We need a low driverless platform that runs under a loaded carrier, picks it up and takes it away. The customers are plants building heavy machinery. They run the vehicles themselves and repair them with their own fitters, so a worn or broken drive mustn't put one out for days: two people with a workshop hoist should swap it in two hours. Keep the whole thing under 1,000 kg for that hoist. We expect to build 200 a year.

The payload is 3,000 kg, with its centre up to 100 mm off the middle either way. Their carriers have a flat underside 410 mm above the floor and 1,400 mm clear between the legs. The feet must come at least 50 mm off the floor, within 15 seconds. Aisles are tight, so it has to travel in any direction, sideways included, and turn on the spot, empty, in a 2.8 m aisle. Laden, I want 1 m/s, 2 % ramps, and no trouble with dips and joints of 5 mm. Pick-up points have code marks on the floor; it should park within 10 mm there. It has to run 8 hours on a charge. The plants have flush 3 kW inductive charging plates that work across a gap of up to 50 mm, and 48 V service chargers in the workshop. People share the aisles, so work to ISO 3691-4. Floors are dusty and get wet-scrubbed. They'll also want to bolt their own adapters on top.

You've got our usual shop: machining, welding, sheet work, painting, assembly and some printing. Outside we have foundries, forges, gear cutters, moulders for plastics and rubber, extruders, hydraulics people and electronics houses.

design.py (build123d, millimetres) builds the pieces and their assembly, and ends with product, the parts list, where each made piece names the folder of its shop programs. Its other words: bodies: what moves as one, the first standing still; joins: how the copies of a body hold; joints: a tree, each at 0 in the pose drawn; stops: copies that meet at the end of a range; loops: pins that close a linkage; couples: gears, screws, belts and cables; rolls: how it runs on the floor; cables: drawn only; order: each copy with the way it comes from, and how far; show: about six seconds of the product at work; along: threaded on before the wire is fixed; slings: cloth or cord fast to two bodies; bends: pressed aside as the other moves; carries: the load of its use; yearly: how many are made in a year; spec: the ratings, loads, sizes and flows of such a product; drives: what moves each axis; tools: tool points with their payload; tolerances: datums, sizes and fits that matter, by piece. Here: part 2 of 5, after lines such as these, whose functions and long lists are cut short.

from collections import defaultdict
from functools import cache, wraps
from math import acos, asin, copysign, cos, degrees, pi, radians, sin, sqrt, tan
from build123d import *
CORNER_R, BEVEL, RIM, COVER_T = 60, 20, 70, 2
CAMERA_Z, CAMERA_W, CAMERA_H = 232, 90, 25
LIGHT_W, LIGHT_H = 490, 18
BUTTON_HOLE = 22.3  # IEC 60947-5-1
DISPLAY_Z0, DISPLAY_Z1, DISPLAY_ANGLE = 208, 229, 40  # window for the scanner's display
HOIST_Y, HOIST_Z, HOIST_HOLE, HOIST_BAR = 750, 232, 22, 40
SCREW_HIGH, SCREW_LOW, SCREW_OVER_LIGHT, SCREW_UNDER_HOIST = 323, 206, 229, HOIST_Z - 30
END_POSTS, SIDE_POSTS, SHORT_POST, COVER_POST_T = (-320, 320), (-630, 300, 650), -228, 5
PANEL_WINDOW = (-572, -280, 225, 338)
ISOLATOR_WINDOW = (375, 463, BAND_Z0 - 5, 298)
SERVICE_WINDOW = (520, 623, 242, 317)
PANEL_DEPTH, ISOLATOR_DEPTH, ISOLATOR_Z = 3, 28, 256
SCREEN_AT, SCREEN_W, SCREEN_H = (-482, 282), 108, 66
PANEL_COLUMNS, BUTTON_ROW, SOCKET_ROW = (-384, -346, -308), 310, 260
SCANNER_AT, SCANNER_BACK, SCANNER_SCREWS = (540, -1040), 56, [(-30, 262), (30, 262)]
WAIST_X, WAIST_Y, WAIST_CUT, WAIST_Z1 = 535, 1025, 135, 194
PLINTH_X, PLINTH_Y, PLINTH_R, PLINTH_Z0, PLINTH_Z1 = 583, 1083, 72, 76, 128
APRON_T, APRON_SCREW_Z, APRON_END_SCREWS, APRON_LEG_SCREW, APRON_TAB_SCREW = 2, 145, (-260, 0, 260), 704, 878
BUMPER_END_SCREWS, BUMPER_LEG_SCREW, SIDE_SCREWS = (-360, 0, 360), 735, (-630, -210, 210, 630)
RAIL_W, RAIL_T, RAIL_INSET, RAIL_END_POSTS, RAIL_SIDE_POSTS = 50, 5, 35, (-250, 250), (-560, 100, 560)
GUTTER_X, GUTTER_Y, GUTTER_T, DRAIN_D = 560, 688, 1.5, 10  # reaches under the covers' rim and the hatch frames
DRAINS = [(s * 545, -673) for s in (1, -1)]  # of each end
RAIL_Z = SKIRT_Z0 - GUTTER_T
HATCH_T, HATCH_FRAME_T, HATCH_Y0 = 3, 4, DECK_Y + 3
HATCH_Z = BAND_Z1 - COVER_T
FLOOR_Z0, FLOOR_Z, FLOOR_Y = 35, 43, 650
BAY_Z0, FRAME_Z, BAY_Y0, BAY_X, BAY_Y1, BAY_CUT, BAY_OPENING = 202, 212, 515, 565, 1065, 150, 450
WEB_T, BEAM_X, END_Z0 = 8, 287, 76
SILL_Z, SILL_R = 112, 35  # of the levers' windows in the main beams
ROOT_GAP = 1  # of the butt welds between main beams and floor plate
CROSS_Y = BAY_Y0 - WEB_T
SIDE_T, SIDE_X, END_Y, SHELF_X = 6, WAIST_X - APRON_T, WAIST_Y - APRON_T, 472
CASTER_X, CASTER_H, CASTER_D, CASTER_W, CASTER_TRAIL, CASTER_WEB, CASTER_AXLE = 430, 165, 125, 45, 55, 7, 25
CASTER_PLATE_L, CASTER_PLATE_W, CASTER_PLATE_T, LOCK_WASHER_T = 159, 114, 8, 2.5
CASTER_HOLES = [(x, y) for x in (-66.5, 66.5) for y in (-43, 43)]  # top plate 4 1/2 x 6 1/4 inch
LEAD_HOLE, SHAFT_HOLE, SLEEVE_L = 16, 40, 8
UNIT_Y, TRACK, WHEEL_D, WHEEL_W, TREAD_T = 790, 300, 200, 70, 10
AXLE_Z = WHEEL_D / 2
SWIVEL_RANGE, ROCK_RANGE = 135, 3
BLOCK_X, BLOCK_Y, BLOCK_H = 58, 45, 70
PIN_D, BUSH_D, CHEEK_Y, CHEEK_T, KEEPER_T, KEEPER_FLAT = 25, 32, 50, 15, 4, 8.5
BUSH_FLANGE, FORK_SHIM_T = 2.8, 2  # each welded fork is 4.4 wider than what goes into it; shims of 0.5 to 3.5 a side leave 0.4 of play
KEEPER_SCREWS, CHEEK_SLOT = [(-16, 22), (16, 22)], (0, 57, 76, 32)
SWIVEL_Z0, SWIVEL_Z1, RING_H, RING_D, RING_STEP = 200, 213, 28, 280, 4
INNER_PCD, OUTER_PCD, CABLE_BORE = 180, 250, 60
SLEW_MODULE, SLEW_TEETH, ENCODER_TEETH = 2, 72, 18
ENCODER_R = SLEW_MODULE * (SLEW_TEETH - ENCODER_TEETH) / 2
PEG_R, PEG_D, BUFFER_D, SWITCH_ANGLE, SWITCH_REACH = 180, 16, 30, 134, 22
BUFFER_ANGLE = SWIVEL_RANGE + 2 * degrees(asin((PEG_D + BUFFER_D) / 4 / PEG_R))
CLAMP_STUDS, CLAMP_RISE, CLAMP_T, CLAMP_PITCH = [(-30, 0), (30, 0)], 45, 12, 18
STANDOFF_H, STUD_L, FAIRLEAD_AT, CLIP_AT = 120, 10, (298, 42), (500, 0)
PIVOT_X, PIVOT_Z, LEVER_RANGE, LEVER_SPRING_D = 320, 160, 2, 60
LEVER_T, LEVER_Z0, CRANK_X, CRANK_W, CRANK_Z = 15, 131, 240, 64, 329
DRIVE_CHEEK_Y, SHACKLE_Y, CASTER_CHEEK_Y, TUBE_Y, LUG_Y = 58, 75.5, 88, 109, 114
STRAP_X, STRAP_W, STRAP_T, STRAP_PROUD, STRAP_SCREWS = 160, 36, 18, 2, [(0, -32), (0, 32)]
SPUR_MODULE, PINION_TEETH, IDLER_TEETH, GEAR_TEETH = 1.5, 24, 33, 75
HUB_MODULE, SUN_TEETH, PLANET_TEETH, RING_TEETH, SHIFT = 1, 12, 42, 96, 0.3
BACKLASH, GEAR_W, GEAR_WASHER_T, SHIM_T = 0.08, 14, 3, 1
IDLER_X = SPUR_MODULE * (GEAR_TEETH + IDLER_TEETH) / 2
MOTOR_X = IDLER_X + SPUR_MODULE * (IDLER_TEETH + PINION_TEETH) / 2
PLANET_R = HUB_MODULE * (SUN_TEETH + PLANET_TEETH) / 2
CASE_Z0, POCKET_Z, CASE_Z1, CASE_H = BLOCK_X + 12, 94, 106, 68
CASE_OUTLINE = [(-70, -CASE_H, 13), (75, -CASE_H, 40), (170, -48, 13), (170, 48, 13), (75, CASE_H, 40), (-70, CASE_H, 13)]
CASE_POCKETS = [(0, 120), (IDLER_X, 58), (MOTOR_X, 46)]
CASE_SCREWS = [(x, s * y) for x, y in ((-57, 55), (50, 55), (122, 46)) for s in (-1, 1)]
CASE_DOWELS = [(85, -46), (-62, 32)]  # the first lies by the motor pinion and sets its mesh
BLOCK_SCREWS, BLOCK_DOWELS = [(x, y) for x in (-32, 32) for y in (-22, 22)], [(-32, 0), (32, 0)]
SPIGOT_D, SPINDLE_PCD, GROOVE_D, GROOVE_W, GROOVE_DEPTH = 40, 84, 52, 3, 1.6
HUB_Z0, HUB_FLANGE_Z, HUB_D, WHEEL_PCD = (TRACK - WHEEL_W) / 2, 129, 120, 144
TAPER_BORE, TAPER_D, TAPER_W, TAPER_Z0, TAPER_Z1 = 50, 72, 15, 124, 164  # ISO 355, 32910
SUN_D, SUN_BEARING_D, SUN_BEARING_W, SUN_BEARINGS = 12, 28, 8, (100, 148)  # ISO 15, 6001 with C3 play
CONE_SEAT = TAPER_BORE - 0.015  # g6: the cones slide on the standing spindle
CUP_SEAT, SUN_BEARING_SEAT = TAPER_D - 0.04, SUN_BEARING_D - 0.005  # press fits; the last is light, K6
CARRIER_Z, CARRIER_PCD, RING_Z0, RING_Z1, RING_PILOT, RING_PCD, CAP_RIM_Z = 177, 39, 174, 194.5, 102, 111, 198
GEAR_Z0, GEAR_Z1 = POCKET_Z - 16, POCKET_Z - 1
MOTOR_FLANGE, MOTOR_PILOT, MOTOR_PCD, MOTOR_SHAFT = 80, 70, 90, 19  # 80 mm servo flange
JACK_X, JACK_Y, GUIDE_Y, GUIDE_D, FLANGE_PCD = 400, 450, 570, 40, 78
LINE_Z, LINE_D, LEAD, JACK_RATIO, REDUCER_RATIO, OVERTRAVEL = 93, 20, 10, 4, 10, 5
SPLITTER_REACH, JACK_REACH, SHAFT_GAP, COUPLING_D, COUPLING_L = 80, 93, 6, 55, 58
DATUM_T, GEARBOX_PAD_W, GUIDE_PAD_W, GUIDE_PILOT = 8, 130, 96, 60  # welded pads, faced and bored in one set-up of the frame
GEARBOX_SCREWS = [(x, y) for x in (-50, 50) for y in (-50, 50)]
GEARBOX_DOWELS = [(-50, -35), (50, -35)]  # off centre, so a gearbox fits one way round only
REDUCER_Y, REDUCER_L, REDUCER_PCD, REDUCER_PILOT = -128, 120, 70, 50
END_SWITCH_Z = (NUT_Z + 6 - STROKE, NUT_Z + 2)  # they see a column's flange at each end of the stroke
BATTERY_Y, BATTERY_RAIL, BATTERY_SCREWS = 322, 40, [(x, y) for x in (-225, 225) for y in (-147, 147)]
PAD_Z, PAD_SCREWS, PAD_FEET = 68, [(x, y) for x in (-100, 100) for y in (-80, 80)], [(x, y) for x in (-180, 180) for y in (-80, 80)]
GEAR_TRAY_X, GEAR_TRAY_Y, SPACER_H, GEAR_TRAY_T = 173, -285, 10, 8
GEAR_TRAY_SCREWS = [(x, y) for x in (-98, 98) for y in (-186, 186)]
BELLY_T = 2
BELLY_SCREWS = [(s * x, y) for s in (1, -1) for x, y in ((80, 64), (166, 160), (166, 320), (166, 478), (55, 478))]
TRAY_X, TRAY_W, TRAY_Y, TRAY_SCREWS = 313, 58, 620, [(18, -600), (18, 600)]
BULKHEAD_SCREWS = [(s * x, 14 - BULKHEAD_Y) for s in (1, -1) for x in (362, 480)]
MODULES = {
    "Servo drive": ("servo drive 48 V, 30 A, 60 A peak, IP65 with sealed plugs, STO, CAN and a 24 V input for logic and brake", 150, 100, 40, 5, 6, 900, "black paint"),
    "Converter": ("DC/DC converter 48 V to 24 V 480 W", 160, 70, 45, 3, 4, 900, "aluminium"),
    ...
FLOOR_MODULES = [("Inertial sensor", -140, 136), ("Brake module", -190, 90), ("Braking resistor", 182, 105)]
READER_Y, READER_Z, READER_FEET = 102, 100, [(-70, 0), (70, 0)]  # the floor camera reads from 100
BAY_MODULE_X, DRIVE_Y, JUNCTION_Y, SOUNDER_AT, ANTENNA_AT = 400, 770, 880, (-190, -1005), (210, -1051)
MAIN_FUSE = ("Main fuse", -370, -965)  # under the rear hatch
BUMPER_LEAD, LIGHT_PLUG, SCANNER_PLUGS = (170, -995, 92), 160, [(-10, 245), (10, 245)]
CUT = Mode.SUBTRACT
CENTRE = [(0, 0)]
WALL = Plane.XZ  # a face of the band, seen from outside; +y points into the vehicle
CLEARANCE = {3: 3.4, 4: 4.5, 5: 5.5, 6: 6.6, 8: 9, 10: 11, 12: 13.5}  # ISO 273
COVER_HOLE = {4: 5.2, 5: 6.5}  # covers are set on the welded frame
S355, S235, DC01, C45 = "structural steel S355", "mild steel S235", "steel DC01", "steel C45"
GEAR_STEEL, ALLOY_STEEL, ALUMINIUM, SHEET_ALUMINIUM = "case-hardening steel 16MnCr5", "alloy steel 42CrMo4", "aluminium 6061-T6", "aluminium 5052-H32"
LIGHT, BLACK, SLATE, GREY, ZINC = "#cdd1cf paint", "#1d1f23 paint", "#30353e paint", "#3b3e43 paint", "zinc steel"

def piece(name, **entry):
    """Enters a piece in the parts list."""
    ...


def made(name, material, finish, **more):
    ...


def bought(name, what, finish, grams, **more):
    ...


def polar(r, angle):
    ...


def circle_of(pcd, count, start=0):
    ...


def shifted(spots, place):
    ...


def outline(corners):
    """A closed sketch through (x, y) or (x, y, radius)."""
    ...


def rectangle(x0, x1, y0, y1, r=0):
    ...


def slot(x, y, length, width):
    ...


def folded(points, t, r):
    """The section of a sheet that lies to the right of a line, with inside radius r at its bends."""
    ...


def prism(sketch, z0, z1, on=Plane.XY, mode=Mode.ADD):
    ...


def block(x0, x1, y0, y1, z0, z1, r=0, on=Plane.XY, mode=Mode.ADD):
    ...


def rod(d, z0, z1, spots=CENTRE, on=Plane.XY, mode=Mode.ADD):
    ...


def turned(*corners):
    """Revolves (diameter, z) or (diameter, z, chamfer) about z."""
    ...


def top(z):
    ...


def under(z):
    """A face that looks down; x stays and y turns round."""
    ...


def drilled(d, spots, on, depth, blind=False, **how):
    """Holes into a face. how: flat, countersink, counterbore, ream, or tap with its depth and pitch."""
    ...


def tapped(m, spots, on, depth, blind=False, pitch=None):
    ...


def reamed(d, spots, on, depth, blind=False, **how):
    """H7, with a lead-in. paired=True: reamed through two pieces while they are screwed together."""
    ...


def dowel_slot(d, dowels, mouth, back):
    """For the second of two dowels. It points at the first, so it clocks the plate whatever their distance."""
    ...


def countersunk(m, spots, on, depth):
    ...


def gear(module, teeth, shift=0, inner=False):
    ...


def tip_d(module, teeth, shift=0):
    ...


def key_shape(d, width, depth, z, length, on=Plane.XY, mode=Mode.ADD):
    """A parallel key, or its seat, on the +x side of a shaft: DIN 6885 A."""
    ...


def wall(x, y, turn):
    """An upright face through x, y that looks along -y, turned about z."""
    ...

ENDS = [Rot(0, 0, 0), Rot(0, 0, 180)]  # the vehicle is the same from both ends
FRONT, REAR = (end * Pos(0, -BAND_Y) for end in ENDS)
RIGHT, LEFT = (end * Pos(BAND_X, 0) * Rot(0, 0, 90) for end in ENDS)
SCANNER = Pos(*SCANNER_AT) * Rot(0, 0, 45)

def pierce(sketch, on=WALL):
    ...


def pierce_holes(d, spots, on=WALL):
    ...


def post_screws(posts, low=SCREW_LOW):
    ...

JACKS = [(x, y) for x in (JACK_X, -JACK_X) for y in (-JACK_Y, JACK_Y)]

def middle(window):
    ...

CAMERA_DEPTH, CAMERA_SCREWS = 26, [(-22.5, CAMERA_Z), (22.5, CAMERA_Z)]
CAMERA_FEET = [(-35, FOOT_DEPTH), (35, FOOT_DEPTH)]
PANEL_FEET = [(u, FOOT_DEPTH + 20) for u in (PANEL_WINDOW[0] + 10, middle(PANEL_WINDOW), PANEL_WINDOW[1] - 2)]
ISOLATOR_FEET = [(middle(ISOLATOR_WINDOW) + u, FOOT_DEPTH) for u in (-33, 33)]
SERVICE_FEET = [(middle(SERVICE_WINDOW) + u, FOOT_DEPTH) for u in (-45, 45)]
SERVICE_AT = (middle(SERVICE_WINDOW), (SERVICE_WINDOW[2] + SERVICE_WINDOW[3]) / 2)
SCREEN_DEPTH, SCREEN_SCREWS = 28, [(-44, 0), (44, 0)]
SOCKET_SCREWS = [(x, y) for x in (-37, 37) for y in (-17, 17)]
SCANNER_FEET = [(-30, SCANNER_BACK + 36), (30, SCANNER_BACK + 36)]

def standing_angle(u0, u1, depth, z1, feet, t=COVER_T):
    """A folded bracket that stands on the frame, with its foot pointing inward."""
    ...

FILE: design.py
@made("Control panel", DC01, BLACK)
def make_control_panel():
    face, (u, z) = WALL.offset(-PANEL_DEPTH), SCREEN_AT
    with BuildPart() as p:
        standing_angle(PANEL_WINDOW[0] - 8, PANEL_WINDOW[1] + 8, PANEL_DEPTH, PANEL_WINDOW[3] + 5, PANEL_FEET)
        pierce(rectangle(u - SCREEN_W / 2, u + SCREEN_W / 2, z - SCREEN_H / 2, z + SCREEN_H / 2, 1), face)
        pierce_holes(BUTTON_HOLE, [(x, y) for x in PANEL_COLUMNS for y in (BUTTON_ROW, SOCKET_ROW)], face)
    return p.part


@made("Service panel", DC01, BLACK)
def make_service_panel():
    u, z = SERVICE_AT
    with BuildPart() as p:
        standing_angle(SERVICE_WINDOW[0] - 6, SERVICE_WINDOW[1] + 6, PANEL_DEPTH + 4, SERVICE_WINDOW[3] + 10, SERVICE_FEET)
        pierce(rectangle(u - 32, u + 32, z - 22, z + 22, 1), WALL.offset(-PANEL_DEPTH - 4))
        pierce_holes(CLEARANCE[4], shifted(SOCKET_SCREWS, Pos(u, z)), WALL.offset(-PANEL_DEPTH - 4))
    return p.part


@made("Isolator recess", DC01, BLACK)
def make_isolator_recess():
    u0, u1, z1 = ISOLATOR_WINDOW[0] - 3, ISOLATOR_WINDOW[1] + 3, ISOLATOR_WINDOW[3] + 12
    roof = z1 + 2 * COVER_T
    with BuildPart() as p:  # shut against the middle bay; its corners are filled with seam sealer, which is not drawn
        standing_angle(u0 + 4, u1 - 4, ISOLATOR_DEPTH, z1, ISOLATOR_FEET)
        prism(folded([(ISOLATOR_DEPTH, z1 - 10), (ISOLATOR_DEPTH, roof), (PANEL_DEPTH, roof)], COVER_T, COVER_T), u0 + 2.5, u1 - 2.5, Plane.YZ)
        for u in (u0 - COVER_T, u1):
            block(u, u + COVER_T, PANEL_DEPTH, ISOLATOR_DEPTH - 2 * COVER_T, FRAME_Z, roof)
        prism(folded([(u1, PANEL_DEPTH), (u1, ISOLATOR_DEPTH), (u0, ISOLATOR_DEPTH), (u0, PANEL_DEPTH)], COVER_T, COVER_T), FRAME_Z + 7, z1)
        pierce_holes(44.4, [(middle(ISOLATOR_WINDOW), ISOLATOR_Z)], WALL.offset(-ISOLATOR_DEPTH))
    return p.part


@bought("Scanner", "safety laser scanner 275 degrees, 24 V 8 W", "#23262b plastic", 1200)
def make_scanner():
    with BuildPart() as p:  # hangs head down; the hood looks through the waist
        turned((0, 131), (88, 131, 4), (98, 182), (92, 184), (92, 187), (100, 187), (100, 282, 3), (0, 282))
        block(-42, 42, 10, SCANNER_BACK, 187, 279, 5)
        block(-22, 22, -51, -40, DISPLAY_Z0 + 3, DISPLAY_Z1 - 3, mode=CUT)  # display
        rod(14, 0, -16, SCANNER_PLUGS, WALL.offset(-SCANNER_BACK))  # M12 plugs
        tapped(5, SCANNER_SCREWS, wall(0, SCANNER_BACK, 180), 9, True)
    return p.part


@bought("Camera", "3D camera 90 x 25 x 25, USB, 3 W", "#16171a plastic", 75)
def make_camera():
    with BuildPart() as p:
        prism(slot(0, 0, CAMERA_W, CAMERA_H), -CAMERA_DEPTH, -1)
        rod(11, -2, -1, [(x, 0) for x in (-30, -12, 8, 30)], mode=CUT)  # lenses and projector
        prism(slot(0, 0, 14, 8), -CAMERA_DEPTH - 14, -CAMERA_DEPTH)  # plug
        tapped(3, [(u, 0) for u, _ in CAMERA_SCREWS], under(-CAMERA_DEPTH), 6, True)
    return p.part


PANEL_THREAD = [{"male": True, "d": 22, "pitch": 1, "from": [0, 0, 0], "to": [0, 0, -14]}]
BARREL_L = 40


def panel_barrel():
    rod(22, -14, 0)
    block(-8, 8, -6.5, 6.5, -BARREL_L, -14, 2)  # contacts and plug


@bought("Stop button", "emergency stop button 22 mm, two break contacts, stroke 4, twist to release", "#c8322d plastic", 45, threads=PANEL_THREAD)
def make_stop_button():
    with BuildPart() as p:
        turned((0, 0), (28, 0), (28, 10), (20, 12), (20, 19), (31, 21), (31, 32), (0, 32))
        fillet(p.edges().sort_by(Axis.Z)[-1], 4)
        panel_barrel()
    return p.part


def push_button(bezel):
    with BuildPart() as p:
        turned((0, 0), (bezel, 0), (bezel, 3, 1.5), (bezel - 9, 3), (bezel - 9, 2), (bezel - 11, 2), (bezel - 11, 4, 1), (0, 4))
        panel_barrel()
    return p.part


@bought("Start button", "lit push button 22 mm, wide bezel, blue, 24 V", "#1c62e0 plastic", 35, threads=PANEL_THREAD)
def make_start_button():
    return push_button(38)


@bought("Reset button", "lit push button 22 mm, blue, 24 V", "#1c62e0 plastic", 30, threads=PANEL_THREAD)
def make_reset_button():
    return push_button(29)


@bought("Power button", "lit push button 22 mm, white, 24 V", "white plastic", 30, threads=PANEL_THREAD)
def make_power_button():
    return push_button(29)


@bought("Mode switch", "selector switch 22 mm with two contact blocks, automatic and brake release", "#4b5058 plastic", 40, threads=PANEL_THREAD)
def make_mode_switch():
    with BuildPart() as p:
        turned((0, 0), (29, 0), (29, 4, 1.5), (0, 4))
        block(-3, 3, -11, 11, 4, 12, 2)
        panel_barrel()
    return p.part


@bought("Service socket", "sealed panel socket 22 mm for pendant, USB or Ethernet", "#3a3e45 plastic", 30, threads=PANEL_THREAD)
def make_service_socket():
    with BuildPart() as p:
        turned((0, 0), (32, 0), (32, 3), (28, 3), (28, 8, 1), (20, 8), (20, 6), (0, 6))
        panel_barrel()
    return p.part


@bought("Socket cap", "tethered dust cap for a 22 mm panel socket", "black rubber", 8, material="rubber EPDM")
def make_socket_cap():
    hanging = [(0, -46)]
    with BuildPart() as p:  # its eye grips the socket
        rod(33, 0, 1.5)
        block(-3, 3, hanging[0][1], 0, 0, 1.5)
        rod(27.3, 0, 1.5, mode=CUT)
        rod(31, 0, 6.5, hanging)
        rod(27.3, 0, 4.5, hanging, mode=CUT)
    return p.part


@bought("Shut socket cap", "push-on dust cap for a 22 mm panel socket", "black rubber", 4, material="rubber EPDM")
def make_shut_socket_cap():
    with BuildPart() as p:
        turned((27.3, 0), (31, 0), (31, 6.5, 1), (0, 6.5), (0, 4.5), (27.3, 4.5))
    return p.part


@bought("Panel nut", "panel nut M22 x 1", "black plastic", 4)
def make_panel_nut():
    with BuildPart() as p:
        prism(outline(circle_of(31, 6)), 0, 5)
        tapped(22, CENTRE, top(5), 5, pitch=1)
    return p.part


@bought("Screen", "touch panel 4.3 inch, 24 V 4 W, with gasket", "#59636d plastic", 260)
def make_screen():
    x, y = SCREEN_W / 2, SCREEN_H / 2
    with BuildPart() as p:
        block(-x - 4, x + 4, -y - 4, y + 4, 0, 1.5, 2)
        block(0.3 - x, x - 0.3, 0.3 - y, y - 0.3, -SCREEN_DEPTH, 0, 2)
        block(-8, 8, -6, 6, -BARREL_L, -SCREEN_DEPTH)
        tapped(4, SCREEN_SCREWS, under(-SCREEN_DEPTH), 8, True)
    return p.part


@made("Screen bracket", DC01, BLACK)
def make_screen_bracket():
    x, back = SCREEN_W / 2 + 1.5, -SCREEN_DEPTH
    with BuildPart() as p:  # stands on the panel's back, so its screws squeeze the screen's gasket
        prism(folded([(-x, -COVER_T), (-x, back), (x, back), (x, -COVER_T)], COVER_T, COVER_T), -20, 20, Plane.XZ)
        rod(CLEARANCE[4], back - COVER_T, back, SCREEN_SCREWS, mode=CUT)
        block(-12, 12, -10, 10, back - COVER_T, back, 2, mode=CUT)
    return p.part


@bought("Charging socket", "service charging socket 48 V 80 A with flap and gasket", "#343941 plastic", 220)
def make_charging_socket():
    with BuildPart() as p:
        block(-42, 42, -30, 30, 0, 4, 4)
        rod(5, -36, 36, [(26, 4)], Plane.YZ)  # hinge of the flap
        block(-10, 10, -30, -25, 4, 6.5)
        block(-31.7, 31.7, -21.7, 21.7, -BARREL_L, 0, 2)
        rod(CLEARANCE[4], 0, 4, SOCKET_SCREWS, mode=CUT)
    return p.part


@bought("Isolator", "battery isolator 48 V 275 A", "#b32a26 plastic", 350,
        threads=[{"male": True, "d": 44, "pitch": 1.5, "from": [0, 0, 0], "to": [0, 0, -14]}])
def make_isolator():
    with BuildPart() as p:
        turned((0, -BARREL_L), (41, -BARREL_L), (41, -14), (44, -14), (44, 0), (76, 0), (76, 10, 3), (0, 10))
        block(-8, 8, -34, 34, 10, 26, 6)
    return p.part


@bought("Isolator nut", "panel nut M44 x 1.5", "black plastic", 12)
def make_isolator_nut():
    with BuildPart() as p:
        prism(outline(circle_of(60, 6, 30)), 0, 8)
        tapped(44, CENTRE, top(8), 8, pitch=1.5)
    return p.part


@bought("Light strip", "addressable RGB LED strip 24 V 5 W, self-adhesive", "#35e89a plastic", 25)
def make_light_strip():
    with BuildPart() as p:
        block(5 - LIGHT_W / 2, LIGHT_W / 2 - 5, 8, 11, 3, 15)
        block(LIGHT_PLUG - 10, LIGHT_PLUG + 10, 11, 19, 3, 15)  # plug
    return p.part


# ---------------------------------------------------------------- Welded frame

UNIT = Pos(0, -UNIT_Y)
GEAR_TRAYS = [Pos(s * GEAR_TRAY_X, GEAR_TRAY_Y) for s in (1, -1)]  # power, control
GEARBOXES = [Pos(*jack) for jack in JACKS] + [end * Pos(JACK_X, 0) for end in ENDS] + [Rot(0, 0, 90)]
SIDE_VIEW, END_VIEW = Plane.YZ, Plane.XZ


def ears(module, x=0, y=0):
    return [(x + s * (MODULES[module][1] / 2 + 8), y) for s in (-1, 1)]


def patterns(spots, centres):
    return [(x + u, y + v) for x, y in centres for u, v in spots]


@made("Floor plate", S355, GREY)
def make_floor_plate():
    half = [(SIDE_X, FLOOR_Y), (BEAM_X, FLOOR_Y), (BEAM_X, CROSS_Y + WEB_T, 60), (-BEAM_X, CROSS_Y + WEB_T, 60), (-BEAM_X, FLOOR_Y), (-SIDE_X, FLOOR_Y)]
    t = FLOOR_Z - FLOOR_Z0
    with BuildPart() as p:
        prism(outline(half + [(-c[0], -c[1], *c[2:]) for c in half]), -t, 0)
        block(-155, 155, BATTERY_Y - 145, BATTERY_Y + 145, -t, 0, 20, mode=CUT)  # charging pad
        block(-45, 45, READER_Y - 28, READER_Y + 28, -t, 0, 8, mode=CUT)  # floor camera
        rod(CLEARANCE[8], -t, 0, [spot for box in GEARBOXES for spot in shifted(GEARBOX_SCREWS, box)], mode=CUT)  # run-out under the pads
        drilled(6.5, [spot for box in GEARBOXES for spot in shifted(GEARBOX_DOWELS, box)], Plane.XY, t)
        tapped(4, BELLY_SCREWS, Plane.XY, t)
        tapped(6, [spot for tray in GEAR_TRAYS for spot in shifted(GEAR_TRAY_SCREWS, tray)] + shifted(PAD_FEET, Pos(0, BATTERY_Y)), Plane.XY, t)
        tapped(5, [spot for module in FLOOR_MODULES for spot in ears(*module)] + shifted(READER_FEET, Pos(0, READER_Y)), Plane.XY, t)
    return p.part


def both_ways(half):
    return outline(half + [(-c[0], *c[1:]) for c in half[::-1]])


@made("Belly window", "PC", "clear")
def make_belly_window():
    with BuildPart() as p:  # shuts the floor under the charging pad and the floor camera
        prism(both_ways([(88, 52, 8), (176, 150, 8), (176, 488, 8)]), -BELLY_T, 0)
        rod(COVER_HOLE[4], -BELLY_T, 0, BELLY_SCREWS, mode=CUT)
    return p.part


@made("Gearbox pad", S355, GREY)
def make_gearbox_pad():
    half = GEARBOX_PAD_W / 2
    with BuildPart() as p:
        block(-half, half, -half, half, 0, DATUM_T, 10)
        tapped(8, GEARBOX_SCREWS, top(DATUM_T), DATUM_T)
        reamed(6, GEARBOX_DOWELS, top(DATUM_T), DATUM_T)
    return p.part


@made("Guide pad", S355, GREY)
def make_guide_pad():
    half = GUIDE_PAD_W / 2
    with BuildPart() as p:
        block(-half, half, -half, half, 0, DATUM_T, 10)
        reamed(GUIDE_PILOT, CENTRE, top(DATUM_T), DATUM_T)
        tapped(8, circle_of(FLANGE_PCD, 4, 45), top(DATUM_T), DATUM_T)
    return p.part


KEEPER_TURN = Rot(0, 0, -90)  # a lever's keeper lies outboard of its pin, square to the load


@made("Main beam", S355, GREY)
def make_main_beam():
    end, step = END_Y - WEB_T, FLOOR_Y + ROOT_GAP
    with BuildPart() as p:  # it straddles the floor plate; its steps are welded through to that plate's edges
        prism(both_ways([(step, FLOOR_Z), (step, FLOOR_Z0), (UNIT_Y + 130, FLOOR_Z0), (end, END_Z0), (end, BAY_Z0), (BAY_Y0, BAY_Z0),
                         (BAY_Y0, FRAME_Z)]), 0, WEB_T)
        rod(COUPLING_D + 7, 0, WEB_T, [(0, LINE_Z)], mode=CUT)
        for s in (1, -1):
            prism(slot(s * 260, 128, 200, 60), 0, WEB_T, mode=CUT)
            block(s * UNIT_Y - LUG_Y, s * UNIT_Y + LUG_Y, SILL_Z, CRANK_Z, 0, WEB_T, SILL_R, mode=CUT)
    return p.part


@made("Pivot lug", S355, GREY)
def make_pivot_lug():
    x, z = BEAM_X + WEB_T - PIVOT_X, BAY_Z0 - PIVOT_Z
    with BuildPart() as p:  # each pair is reamed in line after welding
        prism(outline([(x, -36), (36, -30, 8), (36, z), (x, z)]), 0, LEVER_T)
        reamed(PIN_D, CENTRE, top(LEVER_T), LEVER_T)
        tapped(6, shifted(KEEPER_SCREWS, KEEPER_TURN), top(LEVER_T), LEVER_T)
    return p.part


@made("Waist tab", S235, GREY)
def make_waist_tab():
    with BuildPart() as p:
        block(-10, 10, APRON_SCREW_Z - 10, BAY_Z0, 0, SIDE_T)
        tapped(5, [(0, APRON_SCREW_Z)], top(SIDE_T), SIDE_T)
    return p.part


@made("Side beam", S355, GREY)
def make_side_beam():
    end = APRON_LEG_SCREW + 11
    with BuildPart() as p:
        prism(both_ways([(FLOOR_Y, FLOOR_Z), (end, PLINTH_Z1), (end, BAY_Z0), (BAY_Y0, BAY_Z0), (BAY_Y0, FRAME_Z - SIDE_T)]), 0, SIDE_T)
        rod(SHAFT_HOLE, 0, SIDE_T, [(0, LINE_Z)], mode=CUT)  # the cross shaft goes in here
        tapped(5, [(y, APRON_SCREW_Z) for y in (*SIDE_SCREWS, -APRON_LEG_SCREW, APRON_LEG_SCREW)], top(SIDE_T), SIDE_T)
    return p.part


@made("Cross member", S355, GREY)
def make_cross_member():
    with BuildPart() as p:
        block(-BEAM_X, BEAM_X, FLOOR_Z, FRAME_Z, 0, WEB_T)
    return p.part


@made("End member", S355, GREY)
def make_end_member():
    half = WAIST_X - WAIST_CUT - 10
    with BuildPart() as p:
        block(-half, half, END_Z0, BAY_Z0, 0, WEB_T)
        rod(LEAD_HOLE, 0, WEB_T, [BUMPER_LEAD[::2]], mode=CUT)
        for x in (-PIVOT_X - 8, PIVOT_X + 8):
            block(x - 24, x + 24, PIVOT_Z - 26, PIVOT_Z + 26, 0, WEB_T, 8, mode=CUT)  # a lever's pin and its keeper's screws go in here
        tapped(5, [(x, APRON_SCREW_Z) for x in APRON_END_SCREWS], top(WEB_T), WEB_T)
    return p.part


@made("Outrigger", S355, GREY)
def make_outrigger():
    half = (SIDE_X - SIDE_T - BEAM_X - WEB_T) / 2
    with BuildPart() as p:
        block(-half, half, FLOOR_Z, BAY_Z0, 0, WEB_T)
    return p.part


@made("Bay plate", S355, GREY)
def make_bay_plate():
    t = FRAME_Z - BAY_Z0
    guides = [(s * JACK_X, -GUIDE_Y) for s in (1, -1)]
    modules = [(name, s * BAY_MODULE_X, -y) for name, y in (("Servo drive", DRIVE_Y), ("Junction box", JUNCTION_Y)) for s in (1, -1)]
    modules += [("Sounder", *SOUNDER_AT), MAIN_FUSE]
    brackets = shifted(CAMERA_FEET, FRONT) + shifted(SCANNER_FEET, SCANNER) + shifted(SERVICE_FEET, LEFT) + shifted(PANEL_FEET[:1], RIGHT)
    trays = [(s * (TRAY_X + TRAY_SCREWS[0][0]), TRAY_SCREWS[0][1]) for s in (1, -1)]
    with BuildPart() as p:
        prism(both_ways([(BAY_X - BAY_CUT, -BAY_Y1), (BAY_X, BAY_CUT - BAY_Y1), (BAY_X, -BAY_Y0)]), -t, 0)
        rod(BAY_OPENING, -t, 0, [(0, -UNIT_Y)], mode=CUT)
        block(3 - BEAM_X, BEAM_X - 3, -UNIT_Y - LUG_Y, LUG_Y - UNIT_Y, -t, 0, 6, mode=CUT)
        rod(GUIDE_PILOT + 2, -t, 0, guides, mode=CUT)
        rod(LEAD_HOLE, -t, 0, [BUMPER_LEAD[:2]], mode=CUT)
        rod(DRAIN_D + 2, -t, 0, DRAINS, mode=CUT)
        drilled(CLEARANCE[8], patterns(circle_of(FLANGE_PCD, 4, 45), guides), Plane.XY, t)
        tapped(8, [ANTENNA_AT], Plane.XY, t)
        tapped(6, [spot for side in ENDS for spot in shifted([FAIRLEAD_AT, CLIP_AT], UNIT * side)], Plane.XY, t)
        tapped(5, [spot for module in modules for spot in ears(*module)] + brackets + trays + BULKHEAD_SCREWS, Plane.XY, t)
    return p.part


@made("Shelf", S355, GREY)
def make_shelf():
    with BuildPart() as p:
        block(SHELF_X, BAY_X, -BAY_Y0, BAY_Y0, -SIDE_T, 0)
        tapped(5, shifted(CAMERA_FEET + PANEL_FEET[1:] + ISOLATOR_FEET, RIGHT), Plane.XY, SIDE_T)
    return p.part


@made("Reducer bracket", S355, GREY)
def make_reducer_bracket():
    with BuildPart() as p:
        prism(both_ways([(56, FLOOR_Z - LINE_Z), (44, 44, 20)]), 0, WEB_T)
        reamed(REDUCER_PILOT, CENTRE, top(WEB_T), WEB_T)  # bored in the set-up that faces the pads
        drilled(CLEARANCE[6], circle_of(REDUCER_PCD, 4, 45), top(WEB_T), WEB_T)
    return p.part


@made("Switch plate", S235, GREY)
def make_switch_plate():
    with BuildPart() as p:
        block(-18, 18, FRAME_Z, END_SWITCH_Z[1] + 11, -4, 0, 1)
        tapped(12, [(0, z) for z in END_SWITCH_Z], Plane.XY, 4, pitch=1)
    return p.part


@made("Battery rail", S235, GREY)
def make_battery_rail():
    half, length = BATTERY_RAIL / 2, BATTERY_SCREWS[1][1] + 15
    with BuildPart() as p:
        block(-10, 10, -length, length, -half, half)
        tapped(8, [(0, y) for _, y in BATTERY_SCREWS[:2]], top(half), 16, True)
    return p.part


@made("Lifting socket", S355, BLACK)
def make_lifting_socket():
    half = HOIST_BAR / 2
    with BuildPart() as p:  # its face backs the cover under the whole collar of an eye bolt DIN 580 M20
        block(-half, half, -half, half, -85, 0)
        tapped(20, CENTRE, Plane.XY, 33, True)
    return p.part


def cover_post(z0, half=18):
    prism(folded([(half + 16, 70), (half + 16, COVER_T), (-half, COVER_T)], COVER_POST_T, COVER_POST_T), FRAME_Z, SCREW_HIGH + 14)
    prism(outline([(32, SCREW_HIGH + 14), (70, SCREW_HIGH + 14), (70, FRAME_Z + 40)]), half + 10, half + 17, SIDE_VIEW, CUT)
    block(-half, half - 3, COVER_T, COVER_T + COVER_POST_T, z0, FRAME_Z + 1)


@made("Cover post", S235, GREY)
def make_cover_post():
    with BuildPart() as p:
        cover_post(SCREW_LOW - 10)
        tapped(5, post_screws([0]), WALL.offset(-COVER_T), COVER_POST_T)
    return p.part


@made("Hoist post", S235, GREY)
def make_hoist_post():
    half = HOIST_BAR / 2 + 0.2
    with BuildPart() as p:  # the lifting socket passes through it
        cover_post(SCREW_UNDER_HOIST - 7, 32)
        block(-half, half, HOIST_Z - half, HOIST_Z + half, -COVER_T - COVER_POST_T, 0, on=WALL, mode=CUT)
        tapped(5, post_screws([0], SCREW_UNDER_HOIST), WALL.offset(-COVER_T), COVER_POST_T)
    return p.part


@made("Short cover post", S235, GREY)
def make_short_cover_post():
    with BuildPart() as p:
        cover_post(FRAME_Z)
        tapped(5, [(0, SCREW_OVER_LIGHT), (0, SCREW_HIGH)], WALL.offset(-COVER_T), COVER_POST_T)
    return p.part


def pillar(z):
    with BuildPart() as p:
        rod(16, 0, z - FRAME_Z)
        tapped(5, CENTRE, top(z - FRAME_Z), 14, True)
    return p.part

@made("Rail post", S235, GREY)
def make_rail_post():
    return pillar(RAIL_Z - RAIL_T)


@made("Hatch post", S235, GREY)
def make_hatch_post():
    return pillar(HATCH_Z - HATCH_FRAME_T)


# ---------------------------------------------------------------- Casters

CASTER = "twin-wheel swivel castor 125, polyurethane, 1200 kg"
CASTER_AXLE_Z = CASTER_D / 2 - CASTER_H


@bought("Caster plate", CASTER, ZINC, 1800)
def make_caster_plate():
    x, y = CASTER_PLATE_L / 2, CASTER_PLATE_W / 2
    with BuildPart() as p:
        block(-x, x, -y, y, -CASTER_PLATE_T, 0, 12)
        turned((0, -CASTER_PLATE_T), (100, -CASTER_PLATE_T), (100, -18, 2), (40, -18), (40, -24), (0, -24))
        rod(CLEARANCE[10], -CASTER_PLATE_T, 0, CASTER_HOLES, mode=CUT)
    return p.part


@bought("Caster fork", CASTER, ZINC, 2100)
def make_caster_fork():
    axle, end = [(CASTER_TRAIL, CASTER_AXLE_Z)], CASTER_WEB + CASTER_W
    with BuildPart() as p:
        turned((0, -24.1), (40.1, -24.1), (40.1, -18.1), (98, -18.1, 2), (98, -32, 3), (0, -32))
        prism(outline([(-44, -32), (44, -32), (CASTER_TRAIL + 36, CASTER_AXLE_Z - 26, 22), (CASTER_TRAIL - 24, CASTER_AXLE_Z - 26, 22)]), -CASTER_WEB, CASTER_WEB, SIDE_VIEW)
        rod(CASTER_AXLE, -end, end, axle, SIDE_VIEW)
        for s in (1, -1):
            rod(36, s * (end - 4), s * end, axle, SIDE_VIEW)
    return p.part


@bought("Caster wheels", CASTER, "#b5501e plastic", 2000)
def make_caster_wheels():
    z0, z1, bore = CASTER_WEB + 0.2, CASTER_WEB + CASTER_W, CASTER_AXLE + 0.1
    with BuildPart() as p:  # two to a caster, each turning by itself
        turned((bore, z0), (CASTER_D, z0, 3), (CASTER_D, z1, 3), (102, z1), (96, z1 - 4.2), (bore, z1 - 4.2))
    return p.part


# ---------------------------------------------------------------- Servo motor

MOTOR = "brushless servo motor 48 V 1 kW, 3.2 Nm, 3000 rpm, with 24 V brake 4 Nm and safety encoder"
MOTOR_SCREWS = circle_of(MOTOR_PCD, 4, 45)
POWER_PLUG, FEEDBACK_PLUG = (-25, 52, -68), (-14, 52, -140)


def motor_section():
    a, b = MOTOR_FLANGE / 2, 14
    return outline([(a, -b), (a, b), (b, a), (-b, a), (-a, b), (-a, -b), (-b, -a), (b, -a)])


@bought("Motor stator", MOTOR, "black paint", 2200)
def make_motor_stator():
    half = MOTOR_FLANGE / 2
    x, y, z = POWER_PLUG
    with BuildPart() as p:
        block(-half, half, -half, half, -10, 0, 6)
        rod(MOTOR_PILOT - 0.03, 0, 3)
        prism(motor_section(), -105, -10)
        block(-12, 12, half, y + 10, z - 10, z + 10)
        rod(18, x, 0, [(y, z)], SIDE_VIEW)
        rod(45, -92, -18, mode=CUT)
        rod(20.1, -105, 3, mode=CUT)
        rod(CLEARANCE[6], -10, 0, MOTOR_SCREWS, mode=CUT)
    return p.part


@bought("Motor rotor", MOTOR, "steel", 850)
def make_motor_rotor():
    with BuildPart() as p:
        turned((0, -150), (20, -150), (20, -91.9), (44, -91.9), (44, -18.1), (20, -18.1), (20, 6), (MOTOR_SHAFT, 6), (MOTOR_SHAFT, 35, 0.5), (0, 35))
        key_shape(MOTOR_SHAFT, 6, 3.5, 21, 22)
    return p.part


@bought("Motor brake", MOTOR, "#6d7075 paint", 600)
def make_motor_brake():
    with BuildPart() as p:
        prism(motor_section(), -143, -105)
        rod(21, -143, -105, mode=CUT)
    return p.part


@bought("Motor encoder", MOTOR, "black plastic", 150)
def make_motor_encoder():
    x, y, z = FEEDBACK_PLUG
    with BuildPart() as p:
        turned((0, -170), (76, -170, 3), (76, -143), (21, -143), (21, -151), (0, -151))
        block(x - 8, x + 8, 22, y + 7, -165, -147, 2)
        rod(13, -147, z, [(x, y)])
    return p.part


# ---------------------------------------------------------------- Wheel gearbox and wheel

PLANETS = circle_of(2 * PLANET_R, 3)
CARRIER_SCREWS, CARRIER_DOWELS, RING_DOWELS = circle_of(CARRIER_PCD, 3, 60), circle_of(CARRIER_PCD, 3, 26), circle_of(RING_PCD, 2)
RING_SCREWS, WHEEL_SCREWS, SPINDLE_SCREWS = circle_of(RING_PCD, 6, 30), circle_of(WHEEL_PCD, 6), circle_of(SPINDLE_PCD, 6, 30)
HUB_Z1, RIM_D = HUB_Z0 + WHEEL_W, WHEEL_D - 2 * TREAD_T
PLANET_Z0, PLANET_Z1 = CARRIER_Z + 1, CARRIER_Z + 1 + GEAR_W
NEEDLE_BORE, NEEDLE_D = 10, 14  # ISO 3245, HK1012
NEEDLE_SEAT, GEAR_PIN_D = NEEDLE_D - 0.015, NEEDLE_BORE - 0.005  # N6 and h5
GEAR_PIN_SEAT, GEAR_PIN_GRIP = 9.97, 12
RIB_D, RIB_W = RIM_D + 4, 24  # keys the bonded tread against side loads
TREAD_SEAT = [(RIM_D, HUB_Z0), (RIM_D, (TRACK - RIB_W) / 2 - 2), (RIB_D, (TRACK - RIB_W) / 2), (RIB_D, (TRACK + RIB_W) / 2),
              (RIM_D, (TRACK + RIB_W) / 2 + 2), (RIM_D, HUB_Z1)]
SUN_KEY, GEAR_HUB_Z, SUN_SEAT = (SUN_D, 4, 2.5, GEAR_Z0 + 11, 18), GEAR_Z0 + 20, SUN_D + 0.01
PINION_HUB_Z, GEAR_KEYWAY, PINION_KEYWAY = BLOCK_X + 6, (4, 7.8), (6, 12.3)  # DIN 6885


@made("Motor plate", S355, ZINC)
def make_motor_plate():
    face, t = top(CASE_Z0), CASE_Z0 - BLOCK_X
    with BuildPart() as p:
        prism(outline(CASE_OUTLINE), BLOCK_X, CASE_Z0)
        reamed(MOTOR_PILOT, [(MOTOR_X, 0)], face, t)
        countersunk(10, BLOCK_SCREWS, face, t)
        for d, dowels in ((8, BLOCK_DOWELS), (6, CASE_DOWELS)):
            reamed(d, dowels[:1], face, t)
            dowel_slot(d, dowels, CASE_Z0, BLOCK_X)
        tapped(8, CASE_SCREWS, face, t)
        tapped(6, shifted(MOTOR_SCREWS, Pos(MOTOR_X, 0)), face, t)
    return p.part


@made("Gear case", ALUMINIUM, "aluminium")
def make_gear_case():
    face, floor = top(CASE_Z1), CASE_Z1 - POCKET_Z
    with BuildPart() as p:
        prism(outline(CASE_OUTLINE), CASE_Z0, CASE_Z1)
        for x, d in CASE_POCKETS:
            rod(d, CASE_Z0, POCKET_Z, [(x, 0)], mode=CUT)
        rod(GROOVE_D + GROOVE_W, CASE_Z1 - GROOVE_DEPTH, CASE_Z1, mode=CUT)  # O-ring groove, ISO 3601
        rod(GROOVE_D - GROOVE_W, CASE_Z1 - GROOVE_DEPTH, CASE_Z1)
        reamed(SPIGOT_D, CENTRE, face, floor)
        reamed(GEAR_PIN_SEAT, [(IDLER_X, 0)], face, floor)
        reamed(6, CASE_DOWELS, face, CASE_Z1 - CASE_Z0)
        tapped(6, SPINDLE_SCREWS, face, floor)
        drilled(CLEARANCE[8], CASE_SCREWS, face, CASE_Z1 - CASE_Z0, counterbore=(15, 11))
    return p.part


@made("Spindle", ALLOY_STEEL, "steel")
def make_spindle():
    first, second = SUN_BEARINGS
    flange = CASE_Z1 + 8
    with BuildPart() as p:
        turned((SUN_BEARING_SEAT, first, 0.5), (SPIGOT_D - 0.03, first, 0.5), (SPIGOT_D - 0.03, CASE_Z1), (104, CASE_Z1, 0.5), (104, flange, 0.5),
               (60, flange), (60, TAPER_Z0, 0.5), (CONE_SEAT, TAPER_Z0), (CONE_SEAT, TAPER_Z1, 0.5), (SUN_BEARING_SEAT, TAPER_Z1, 0.5),
               (SUN_BEARING_SEAT, second), (25, second), (25, first + SUN_BEARING_W), (SUN_BEARING_SEAT, first + SUN_BEARING_W))
        countersunk(6, SPINDLE_SCREWS, top(flange), 8)
        tapped(6, CARRIER_SCREWS, top(TAPER_Z1), 11, True)
        reamed(6, CARRIER_DOWELS, top(TAPER_Z1), 10, True, paired=True)
    return p.part


@made("Hub", C45, "blackened steel")
def make_hub():
    with BuildPart() as p:
        turned((CUP_SEAT, HUB_Z0, 0.5), (164, HUB_Z0, 1), (164, HUB_FLANGE_Z, 1), (HUB_D - 0.05, HUB_FLANGE_Z), (HUB_D - 0.05, RING_Z0, 0.5),
               (RING_PILOT - 0.1, RING_Z0), (RING_PILOT - 0.1, CARRIER_Z, 0.5), (82, CARRIER_Z), (82, TAPER_Z1), (CUP_SEAT, TAPER_Z1, 0.5),
               (CUP_SEAT, TAPER_Z1 - TAPER_W), (65, TAPER_Z1 - TAPER_W), (65, TAPER_Z0 + TAPER_W), (CUP_SEAT, TAPER_Z0 + TAPER_W))
        tapped(10, WHEEL_SCREWS, under(HUB_Z0), HUB_FLANGE_Z - HUB_Z0)
        tapped(4, RING_SCREWS, top(RING_Z0), 8, True)
        reamed(4, RING_DOWELS, top(RING_Z0), 10, True, paired=True)
    return p.part


@made("Planet carrier", ALLOY_STEEL, "steel")
def make_planet_carrier():
    face, t = top(CARRIER_Z), CARRIER_Z - TAPER_Z1
    with BuildPart() as p:  # also clamps the taper rollers
        turned((18, TAPER_Z1 - 4), (SUN_BEARING_SEAT - 0.05, TAPER_Z1 - 4, 0.5), (SUN_BEARING_SEAT - 0.05, TAPER_Z1), (TAPER_BORE - 0.3, TAPER_Z1),
               (TAPER_BORE - 0.3, TAPER_Z1 + SHIM_T), (68, TAPER_Z1 + SHIM_T), (68, TAPER_Z1 + 2), (78, TAPER_Z1 + 2, 0.5), (78, CARRIER_Z, 0.5), (18, CARRIER_Z))
        drilled(CLEARANCE[6], CARRIER_SCREWS, face, t, counterbore=(11, 6.5))
        reamed(GEAR_PIN_SEAT, PLANETS, face, t)
        drilled(5.8, CARRIER_DOWELS, face, t)  # they guide the drill into the spindle
        reamed(6, CARRIER_DOWELS, face, t, paired=True)
    return p.part


@made("Gear pin", "bearing steel 100Cr6", "steel")
def make_gear_pin():
    with BuildPart() as p:  # has no step where it is bent; pressed in until it is flush behind
        turned((0, -GEAR_PIN_GRIP), (GEAR_PIN_D, -GEAR_PIN_GRIP, 0.5), (GEAR_PIN_D, GEAR_W + 1.3), (19, GEAR_W + 1.3), (19, GEAR_W + 3.8, 0.5), (0, GEAR_W + 3.8))
    return p.part


def toothed(module, teeth, z0, z1, shift=0):
    """Cuts the teeth into a blank."""
    with BuildSketch() as gaps:
        Circle(tip_d(module, teeth, shift) / 2 + 1)
        add(gear(module, teeth, shift), mode=CUT)
    prism(gaps.sketch, z0, z1, mode=CUT)


def loose_gear(module, teeth, shift=0):
    tip = tip_d(module, teeth, shift)
    with BuildPart() as p:
        turned((NEEDLE_SEAT, 0, 0.5), (tip, 0), (tip, GEAR_W), (NEEDLE_SEAT, GEAR_W, 0.5))
        toothed(module, teeth, 0, GEAR_W, shift)
    return p.part


@made("Planet", GEAR_STEEL, "steel")
def make_planet():
    return loose_gear(HUB_MODULE, PLANET_TEETH, -SHIFT)


@made("Idler", GEAR_STEEL, "steel")
def make_idler():
    return loose_gear(SPUR_MODULE, IDLER_TEETH)


@made("Sun shaft", GEAR_STEEL, "steel")
def make_sun_shaft():
    tip, collar, end = tip_d(HUB_MODULE, SUN_TEETH, SHIFT), SUN_BEARINGS[1] + SUN_BEARING_W, GEAR_Z0 + 0.5
    with BuildPart() as p:
        turned((0, end), (SUN_SEAT, end, 0.5), (SUN_SEAT, collar), (tip, collar), (tip, collar + 4), (9.8, collar + 4), (9.8, PLANET_Z0),
               (tip, PLANET_Z0), (tip, PLANET_Z1), (0, PLANET_Z1))
        toothed(HUB_MODULE, SUN_TEETH, PLANET_Z0, PLANET_Z1, SHIFT)
        key_shape(*SUN_KEY, mode=CUT)
        tapped(4, CENTRE, under(end), 9, True)
    return p.part


@made("Input gear", GEAR_STEEL, "steel")
def make_input_gear():
    tip, (w, depth) = tip_d(SPUR_MODULE, GEAR_TEETH), GEAR_KEYWAY
    with BuildPart() as p:
        turned((SUN_D, GEAR_Z0, 0.3), (tip, GEAR_Z0), (tip, GEAR_Z1), (26, GEAR_Z1), (26, GEAR_HUB_Z, 0.5), (SUN_D, GEAR_HUB_Z, 0.5))
        toothed(SPUR_MODULE, GEAR_TEETH, GEAR_Z0, GEAR_Z1)
        block(0, depth, -w / 2, w / 2, GEAR_Z0, GEAR_HUB_Z, mode=CUT)
    return p.part


@bought("Gear spacer", "shim ring DIN 988 12 x 18 x 2", "steel", 2)
def make_gear_spacer():
    return sleeve(12.1, 18, SUN_BEARINGS[0] - GEAR_HUB_Z, 0.5)


@made("Bearing spacer", C45, "steel")
def make_bearing_spacer():
    z0, z1 = SUN_BEARINGS[0] + SUN_BEARING_W, SUN_BEARINGS[1]
    with BuildPart() as p:  # takes the end screw's force past the balls; faced to the spindle's shoulders
        turned((12.2, z0), (17, z0, 0.3), (17, z1, 0.3), (12.2, z1))
    return p.part


@made("Motor pinion", GEAR_STEEL, "steel")
def make_motor_pinion():
    tip, (w, depth) = tip_d(SPUR_MODULE, PINION_TEETH), PINION_KEYWAY
    with BuildPart() as p:
        turned((MOTOR_SHAFT, PINION_HUB_Z, 0.3), (31, PINION_HUB_Z, 0.5), (31, GEAR_Z0), (tip, GEAR_Z0), (tip, GEAR_Z1), (MOTOR_SHAFT, GEAR_Z1, 0.3))
        toothed(SPUR_MODULE, PINION_TEETH, GEAR_Z0, GEAR_Z1)
        block(0, depth, -w / 2, w / 2, PINION_HUB_Z, GEAR_Z1, mode=CUT)
        tapped(5, [(0, PINION_HUB_Z + 6)], WALL.offset(15.5), 9)
    return p.part


@made("Ring gear", ALLOY_STEEL, "blackened steel")
def make_ring_gear():
    bore = HUB_MODULE * (RING_TEETH - 2 - 2 * SHIFT)
    with BuildPart() as p:
        turned((RING_PILOT, RING_Z0, 0.5), (HUB_D - 0.5, RING_Z0, 0.5), (HUB_D - 0.5, RING_Z1, 0.5), (RING_PILOT, RING_Z1, 0.5),
               (RING_PILOT, PLANET_Z1 + 0.5), (bore - 0.2, PLANET_Z1 + 0.5), (bore - 0.2, PLANET_Z0 - 0.5), (RING_PILOT, PLANET_Z0 - 0.5))
        prism(gear(HUB_MODULE, RING_TEETH, -SHIFT, True), RING_Z0, RING_Z1, mode=CUT)
        drilled(4.3, RING_SCREWS, top(RING_Z1), RING_Z1 - RING_Z0)
        drilled(3.8, RING_DOWELS, under(RING_Z0), RING_Z1 - RING_Z0, countersink=5)  # they guide the drill into the hub
        reamed(4, RING_DOWELS, top(RING_Z1), RING_Z1 - RING_Z0, paired=True)
    return p.part


@made("Hub cap", ALUMINIUM, "aluminium")
def make_hub_cap():
    with BuildPart() as p:
        turned((0, RING_Z1 + 2), (94, RING_Z1 + 2), (94, RING_Z1 - 1.5), (RING_PILOT - 0.1, RING_Z1 - 1.5, 0.3), (RING_PILOT - 0.1, RING_Z1),
               (HUB_D - 0.5, RING_Z1), (HUB_D - 0.5, CAP_RIM_Z), (100, CAP_RIM_Z), (100, CAP_RIM_Z + 4, 1), (0, CAP_RIM_Z + 4))
        drilled(4.3, RING_SCREWS, top(CAP_RIM_Z), CAP_RIM_Z - RING_Z1)
    return p.part


@made("Wheel rim", S355, GREY)
def make_wheel_rim():
    with BuildPart() as p:
        turned((168, HUB_Z0, 1), *TREAD_SEAT, (168, HUB_Z1, 1), (168, HUB_FLANGE_Z + 12), (HUB_D, HUB_FLANGE_Z + 12, 0.5),
               (HUB_D, HUB_FLANGE_Z, 1), (168, HUB_FLANGE_Z))
        drilled(CLEARANCE[10], WHEEL_SCREWS, under(HUB_FLANGE_Z), 12)
    return p.part


@made("Tread", "TPU", "#b5501e plastic")
def make_tread():
    with BuildPart() as p:
        turned((WHEEL_D, HUB_Z0 + 1, 2), (WHEEL_D, HUB_Z1 - 1, 2), *TREAD_SEAT[::-1])
    return p.part


def sleeve(bore, d, width, edge=0.2):
    with BuildPart() as p:
        turned((bore, 0, edge), (d, 0, edge), (d, width, edge), (bore, width, edge))
    return p.part


@bought("Taper cone", "taper roller bearing 32910, 50 x 72 x 15", "steel", 115)
def make_taper_cone():
    with BuildPart() as p:
        turned((TAPER_BORE, 0, 0.6), (58, 0), (58, 1), (67, 1), (62, TAPER_W), (TAPER_BORE, TAPER_W, 0.6))
    return p.part


@bought("Taper cup", "taper roller bearing 32910, 50 x 72 x 15", "steel", 65)
def make_taper_cup():
    with BuildPart() as p:
        turned((66.4, 3), (TAPER_D, 3, 0.3), (TAPER_D, TAPER_W, 0.6), (62.1, TAPER_W))
    return p.part


@piece("Sun bearing inner", bought="BEARING 6001")
def make_sun_bearing_inner():
    return sleeve(SUN_D, 17.1, SUN_BEARING_W)


@piece("Sun bearing outer", bought="BEARING 6001")
def make_sun_bearing_outer():
    return sleeve(17.6, SUN_BEARING_D, SUN_BEARING_W, 0.3)


@bought("Needle cup", "drawn cup needle bearing HK1012, 10 x 14 x 12", "steel", 5)
def make_needle_cup():
    return sleeve(NEEDLE_BORE + 0.025, NEEDLE_D, 12)  # F8 inside the needles


@bought("Thrust washer", "thrust washer AS1024, 10 x 24 x 1", "steel", 3)
def make_thrust_washer():
    return sleeve(NEEDLE_BORE + 0.1, 24, 1, 0.1)


@bought("Hub seal", "lip seal 60 x 72 x 8, NBR", "black rubber", 15, material="rubber NBR")
def make_hub_seal():
    with BuildPart() as p:
        turned((62, 0), (TAPER_D + 0.04, 0), (TAPER_D + 0.04, 8, 0.5), (69, 8), (69, 2), (64, 2), (63, 7), (60, 6))
    return p.part


@piece("Spindle O-ring", bought="ORING 50x2")
def make_spindle_o_ring():
    with BuildPart() as p:
        Torus(GROOVE_D / 2, 1)
    return p.part


@bought("Gear washer", "shaft end washer 4.3 x 16 x 3", "steel", 4)
def make_gear_washer():
    return sleeve(4.3, 16, GEAR_WASHER_T)


@bought("Bearing shim", "shims DIN 988 50 x 62, chosen for 0 to 0.05 preload", "steel", 4)
def make_bearing_shim():
    return sleeve(TAPER_BORE, 62, SHIM_T, 0.05)


@bought("Sun key", "parallel key DIN 6885 A 4 x 4 x 18", "steel", 2.2)
def make_sun_key():
    with BuildPart() as p:
        key_shape(*SUN_KEY)
    return p.part


# ---------------------------------------------------------------- Rocking pin, swivel and suspension

YOKE_HALF, LUGS_HALF, PIN_HEAD = CHEEK_Y + CHEEK_T, LUG_Y + LEVER_T, 12
SLEW = "four-point slewing ring 280 x 140 x 32, sealed, inner teeth module 2, with dowel holes"
INNER_SCREWS, OUTER_SCREWS = circle_of(INNER_PCD, 8, 22.5), circle_of(OUTER_PCD, 8, 22.5)
INNER_DOWELS, OUTER_DOWELS = circle_of(INNER_PCD, 2), circle_of(OUTER_PCD, 2, -90)
ENCODER_AT = Pos(ENCODER_R, 0) * Rot(0, 0, 90)
STRAPS = [(-STRAP_X, 0), (STRAP_X, 0)]
BUFFERS, SWIVEL_SWITCHES = ([polar(PEG_R, 90 + s * angle) for s in (1, -1)] for angle in (BUFFER_ANGLE, SWITCH_ANGLE))


@made("Axle block", S355, ZINC)
def make_axle_block():
    with BuildPart() as p:
        block(-BLOCK_X, BLOCK_X, -BLOCK_Y, BLOCK_Y, -BLOCK_H / 2, BLOCK_H / 2)
        reamed(BUSH_D, CENTRE, WALL.offset(BLOCK_Y), 2 * BLOCK_Y)
        for s in (1, -1):
            tapped(10, BLOCK_SCREWS, wall(s * BLOCK_X, 0, s * 90), 22, True)
            reamed(8, BLOCK_DOWELS, wall(s * BLOCK_X, 0, s * 90), 12, True)
        tapped(5, CLAMP_STUDS, top(BLOCK_H / 2), STUD_L + 2, True)
    return p.part


@bought("Rocking bush", "flanged plain bush 25 x 32 x 31, bronze-backed PTFE fabric, maintenance-free, with wiper seal", "bronze", 90)
def make_rocking_bush():
    bore, d = PIN_D + 0.04, BUSH_D + 0.04
    with BuildPart() as p:  # runs dry, at 7 MPa laden; liner and wiper are not drawn
        turned((bore, -28, 0.5), (d, -28, 0.8), (d, 0), (41, 0), (41, BUSH_FLANGE, 1), (bore, BUSH_FLANGE, 0.5))
    return p.part


@bought("Fork shim", "stainless shims DIN 988 25 x 35, a pack of 0.5 to 3.5 chosen for 0.2 of play", "steel", 7)
def make_fork_shim():
    return sleeve(PIN_D + 0.1, 35, FORK_SHIM_T, 0.05)


def kept_pin(half):
    """A pin through two cheeks, slotted for a keeper plate."""
    with BuildPart() as p:
        turned((0, -half), (PIN_D - 0.04, -half, 1), (PIN_D - 0.04, half + PIN_HEAD, 1), (0, half + PIN_HEAD))
        block(-PIN_D, PIN_D, KEEPER_FLAT, PIN_D, half - 0.1, half + KEEPER_T + 0.1, mode=CUT)
    return p.part


@made("Rocking pin", ALLOY_STEEL, "steel")
def make_rocking_pin():
    return kept_pin(YOKE_HALF)


@made("Lever pin", ALLOY_STEEL, "steel")
def make_lever_pin():
    return kept_pin(LUGS_HALF)


@made("Keeper plate", S235, ZINC)
def make_keeper_plate():
    with BuildPart() as p:  # DIN 15058
        block(-28, 28, KEEPER_FLAT + 0.1, 33, 0, KEEPER_T, 2)
        rod(CLEARANCE[6], 0, KEEPER_T, KEEPER_SCREWS, mode=CUT)
    return p.part


@made("Yoke cheek", S355, GREY)
def make_yoke_cheek():
    half = BLOCK_X * cos(radians(ROCK_RANGE)) - CASE_H * sin(radians(ROCK_RANGE))  # the motor plates stop on these edges
    with BuildPart() as p:
        prism(both_ways([(30, -32, 20), (half, 30, 30), (half, SWIVEL_Z0 - AXLE_Z)]), 0, CHEEK_T)
        prism(slot(*CHEEK_SLOT), 0, CHEEK_T, mode=CUT)  # motor cables
        reamed(PIN_D, CENTRE, top(CHEEK_T), CHEEK_T)
        tapped(6, KEEPER_SCREWS, top(CHEEK_T), CHEEK_T)
    return p.part


@made("Swivel plate", S355, GREY)
def make_swivel_plate():
    t = SWIVEL_Z1 - SWIVEL_Z0
    with BuildPart() as p:  # the ring's seat is faced flat to 0.05 once the cheeks are welded on
        rod(210, -t, 0)
        prism(both_ways([(36, 90), (18, PEG_R + 18, 16)]), -t, 0)
        rod(CABLE_BORE + 24, -t, 0, mode=CUT)
        drilled(CLEARANCE[10], INNER_SCREWS, Plane.XY, t)
        reamed(8, INNER_DOWELS[:1], Plane.XY, t)
        dowel_slot(8, INNER_DOWELS, 0, -t)
        reamed(12, [(0, PEG_R)], Plane.XY, t)
    return p.part


@made("Stop peg", C45, "blackened steel")
def make_stop_peg():
    with BuildPart() as p:
        turned((0, -11), (12.04, -11, 0.8), (12.04, 0), (PEG_D, 0), (PEG_D, 23, 1), (0, 23))
    return p.part


@bought("Slewing ring inner", SLEW, "steel", 3900)
def make_slewing_ring_inner():
    with BuildPart() as p:
        turned((130, 0), (214.8, 0, 1), (214.8, 11), (224.8, 16), (214.8, 21), (214.8, RING_H, 1), (130, RING_H))
        prism(gear(SLEW_MODULE, SLEW_TEETH, inner=True), 0, RING_H, mode=CUT)
        tapped(10, INNER_SCREWS, under(0), RING_H)
        reamed(8, INNER_DOWELS, under(0), 12, True)
    return p.part


@bought("Slewing ring outer", SLEW, "blackened steel", 4900)
def make_slewing_ring_outer():
    with BuildPart() as p:
        turned((215, RING_STEP), (RING_D, RING_STEP, 1), (RING_D, RING_STEP + RING_H, 1), (215, RING_STEP + RING_H), (215, 21), (225, 16), (215, 11))
        tapped(10, OUTER_SCREWS, top(RING_STEP + RING_H), RING_H)
        reamed(8, OUTER_DOWELS, top(RING_STEP + RING_H), 12, True)
    return p.part
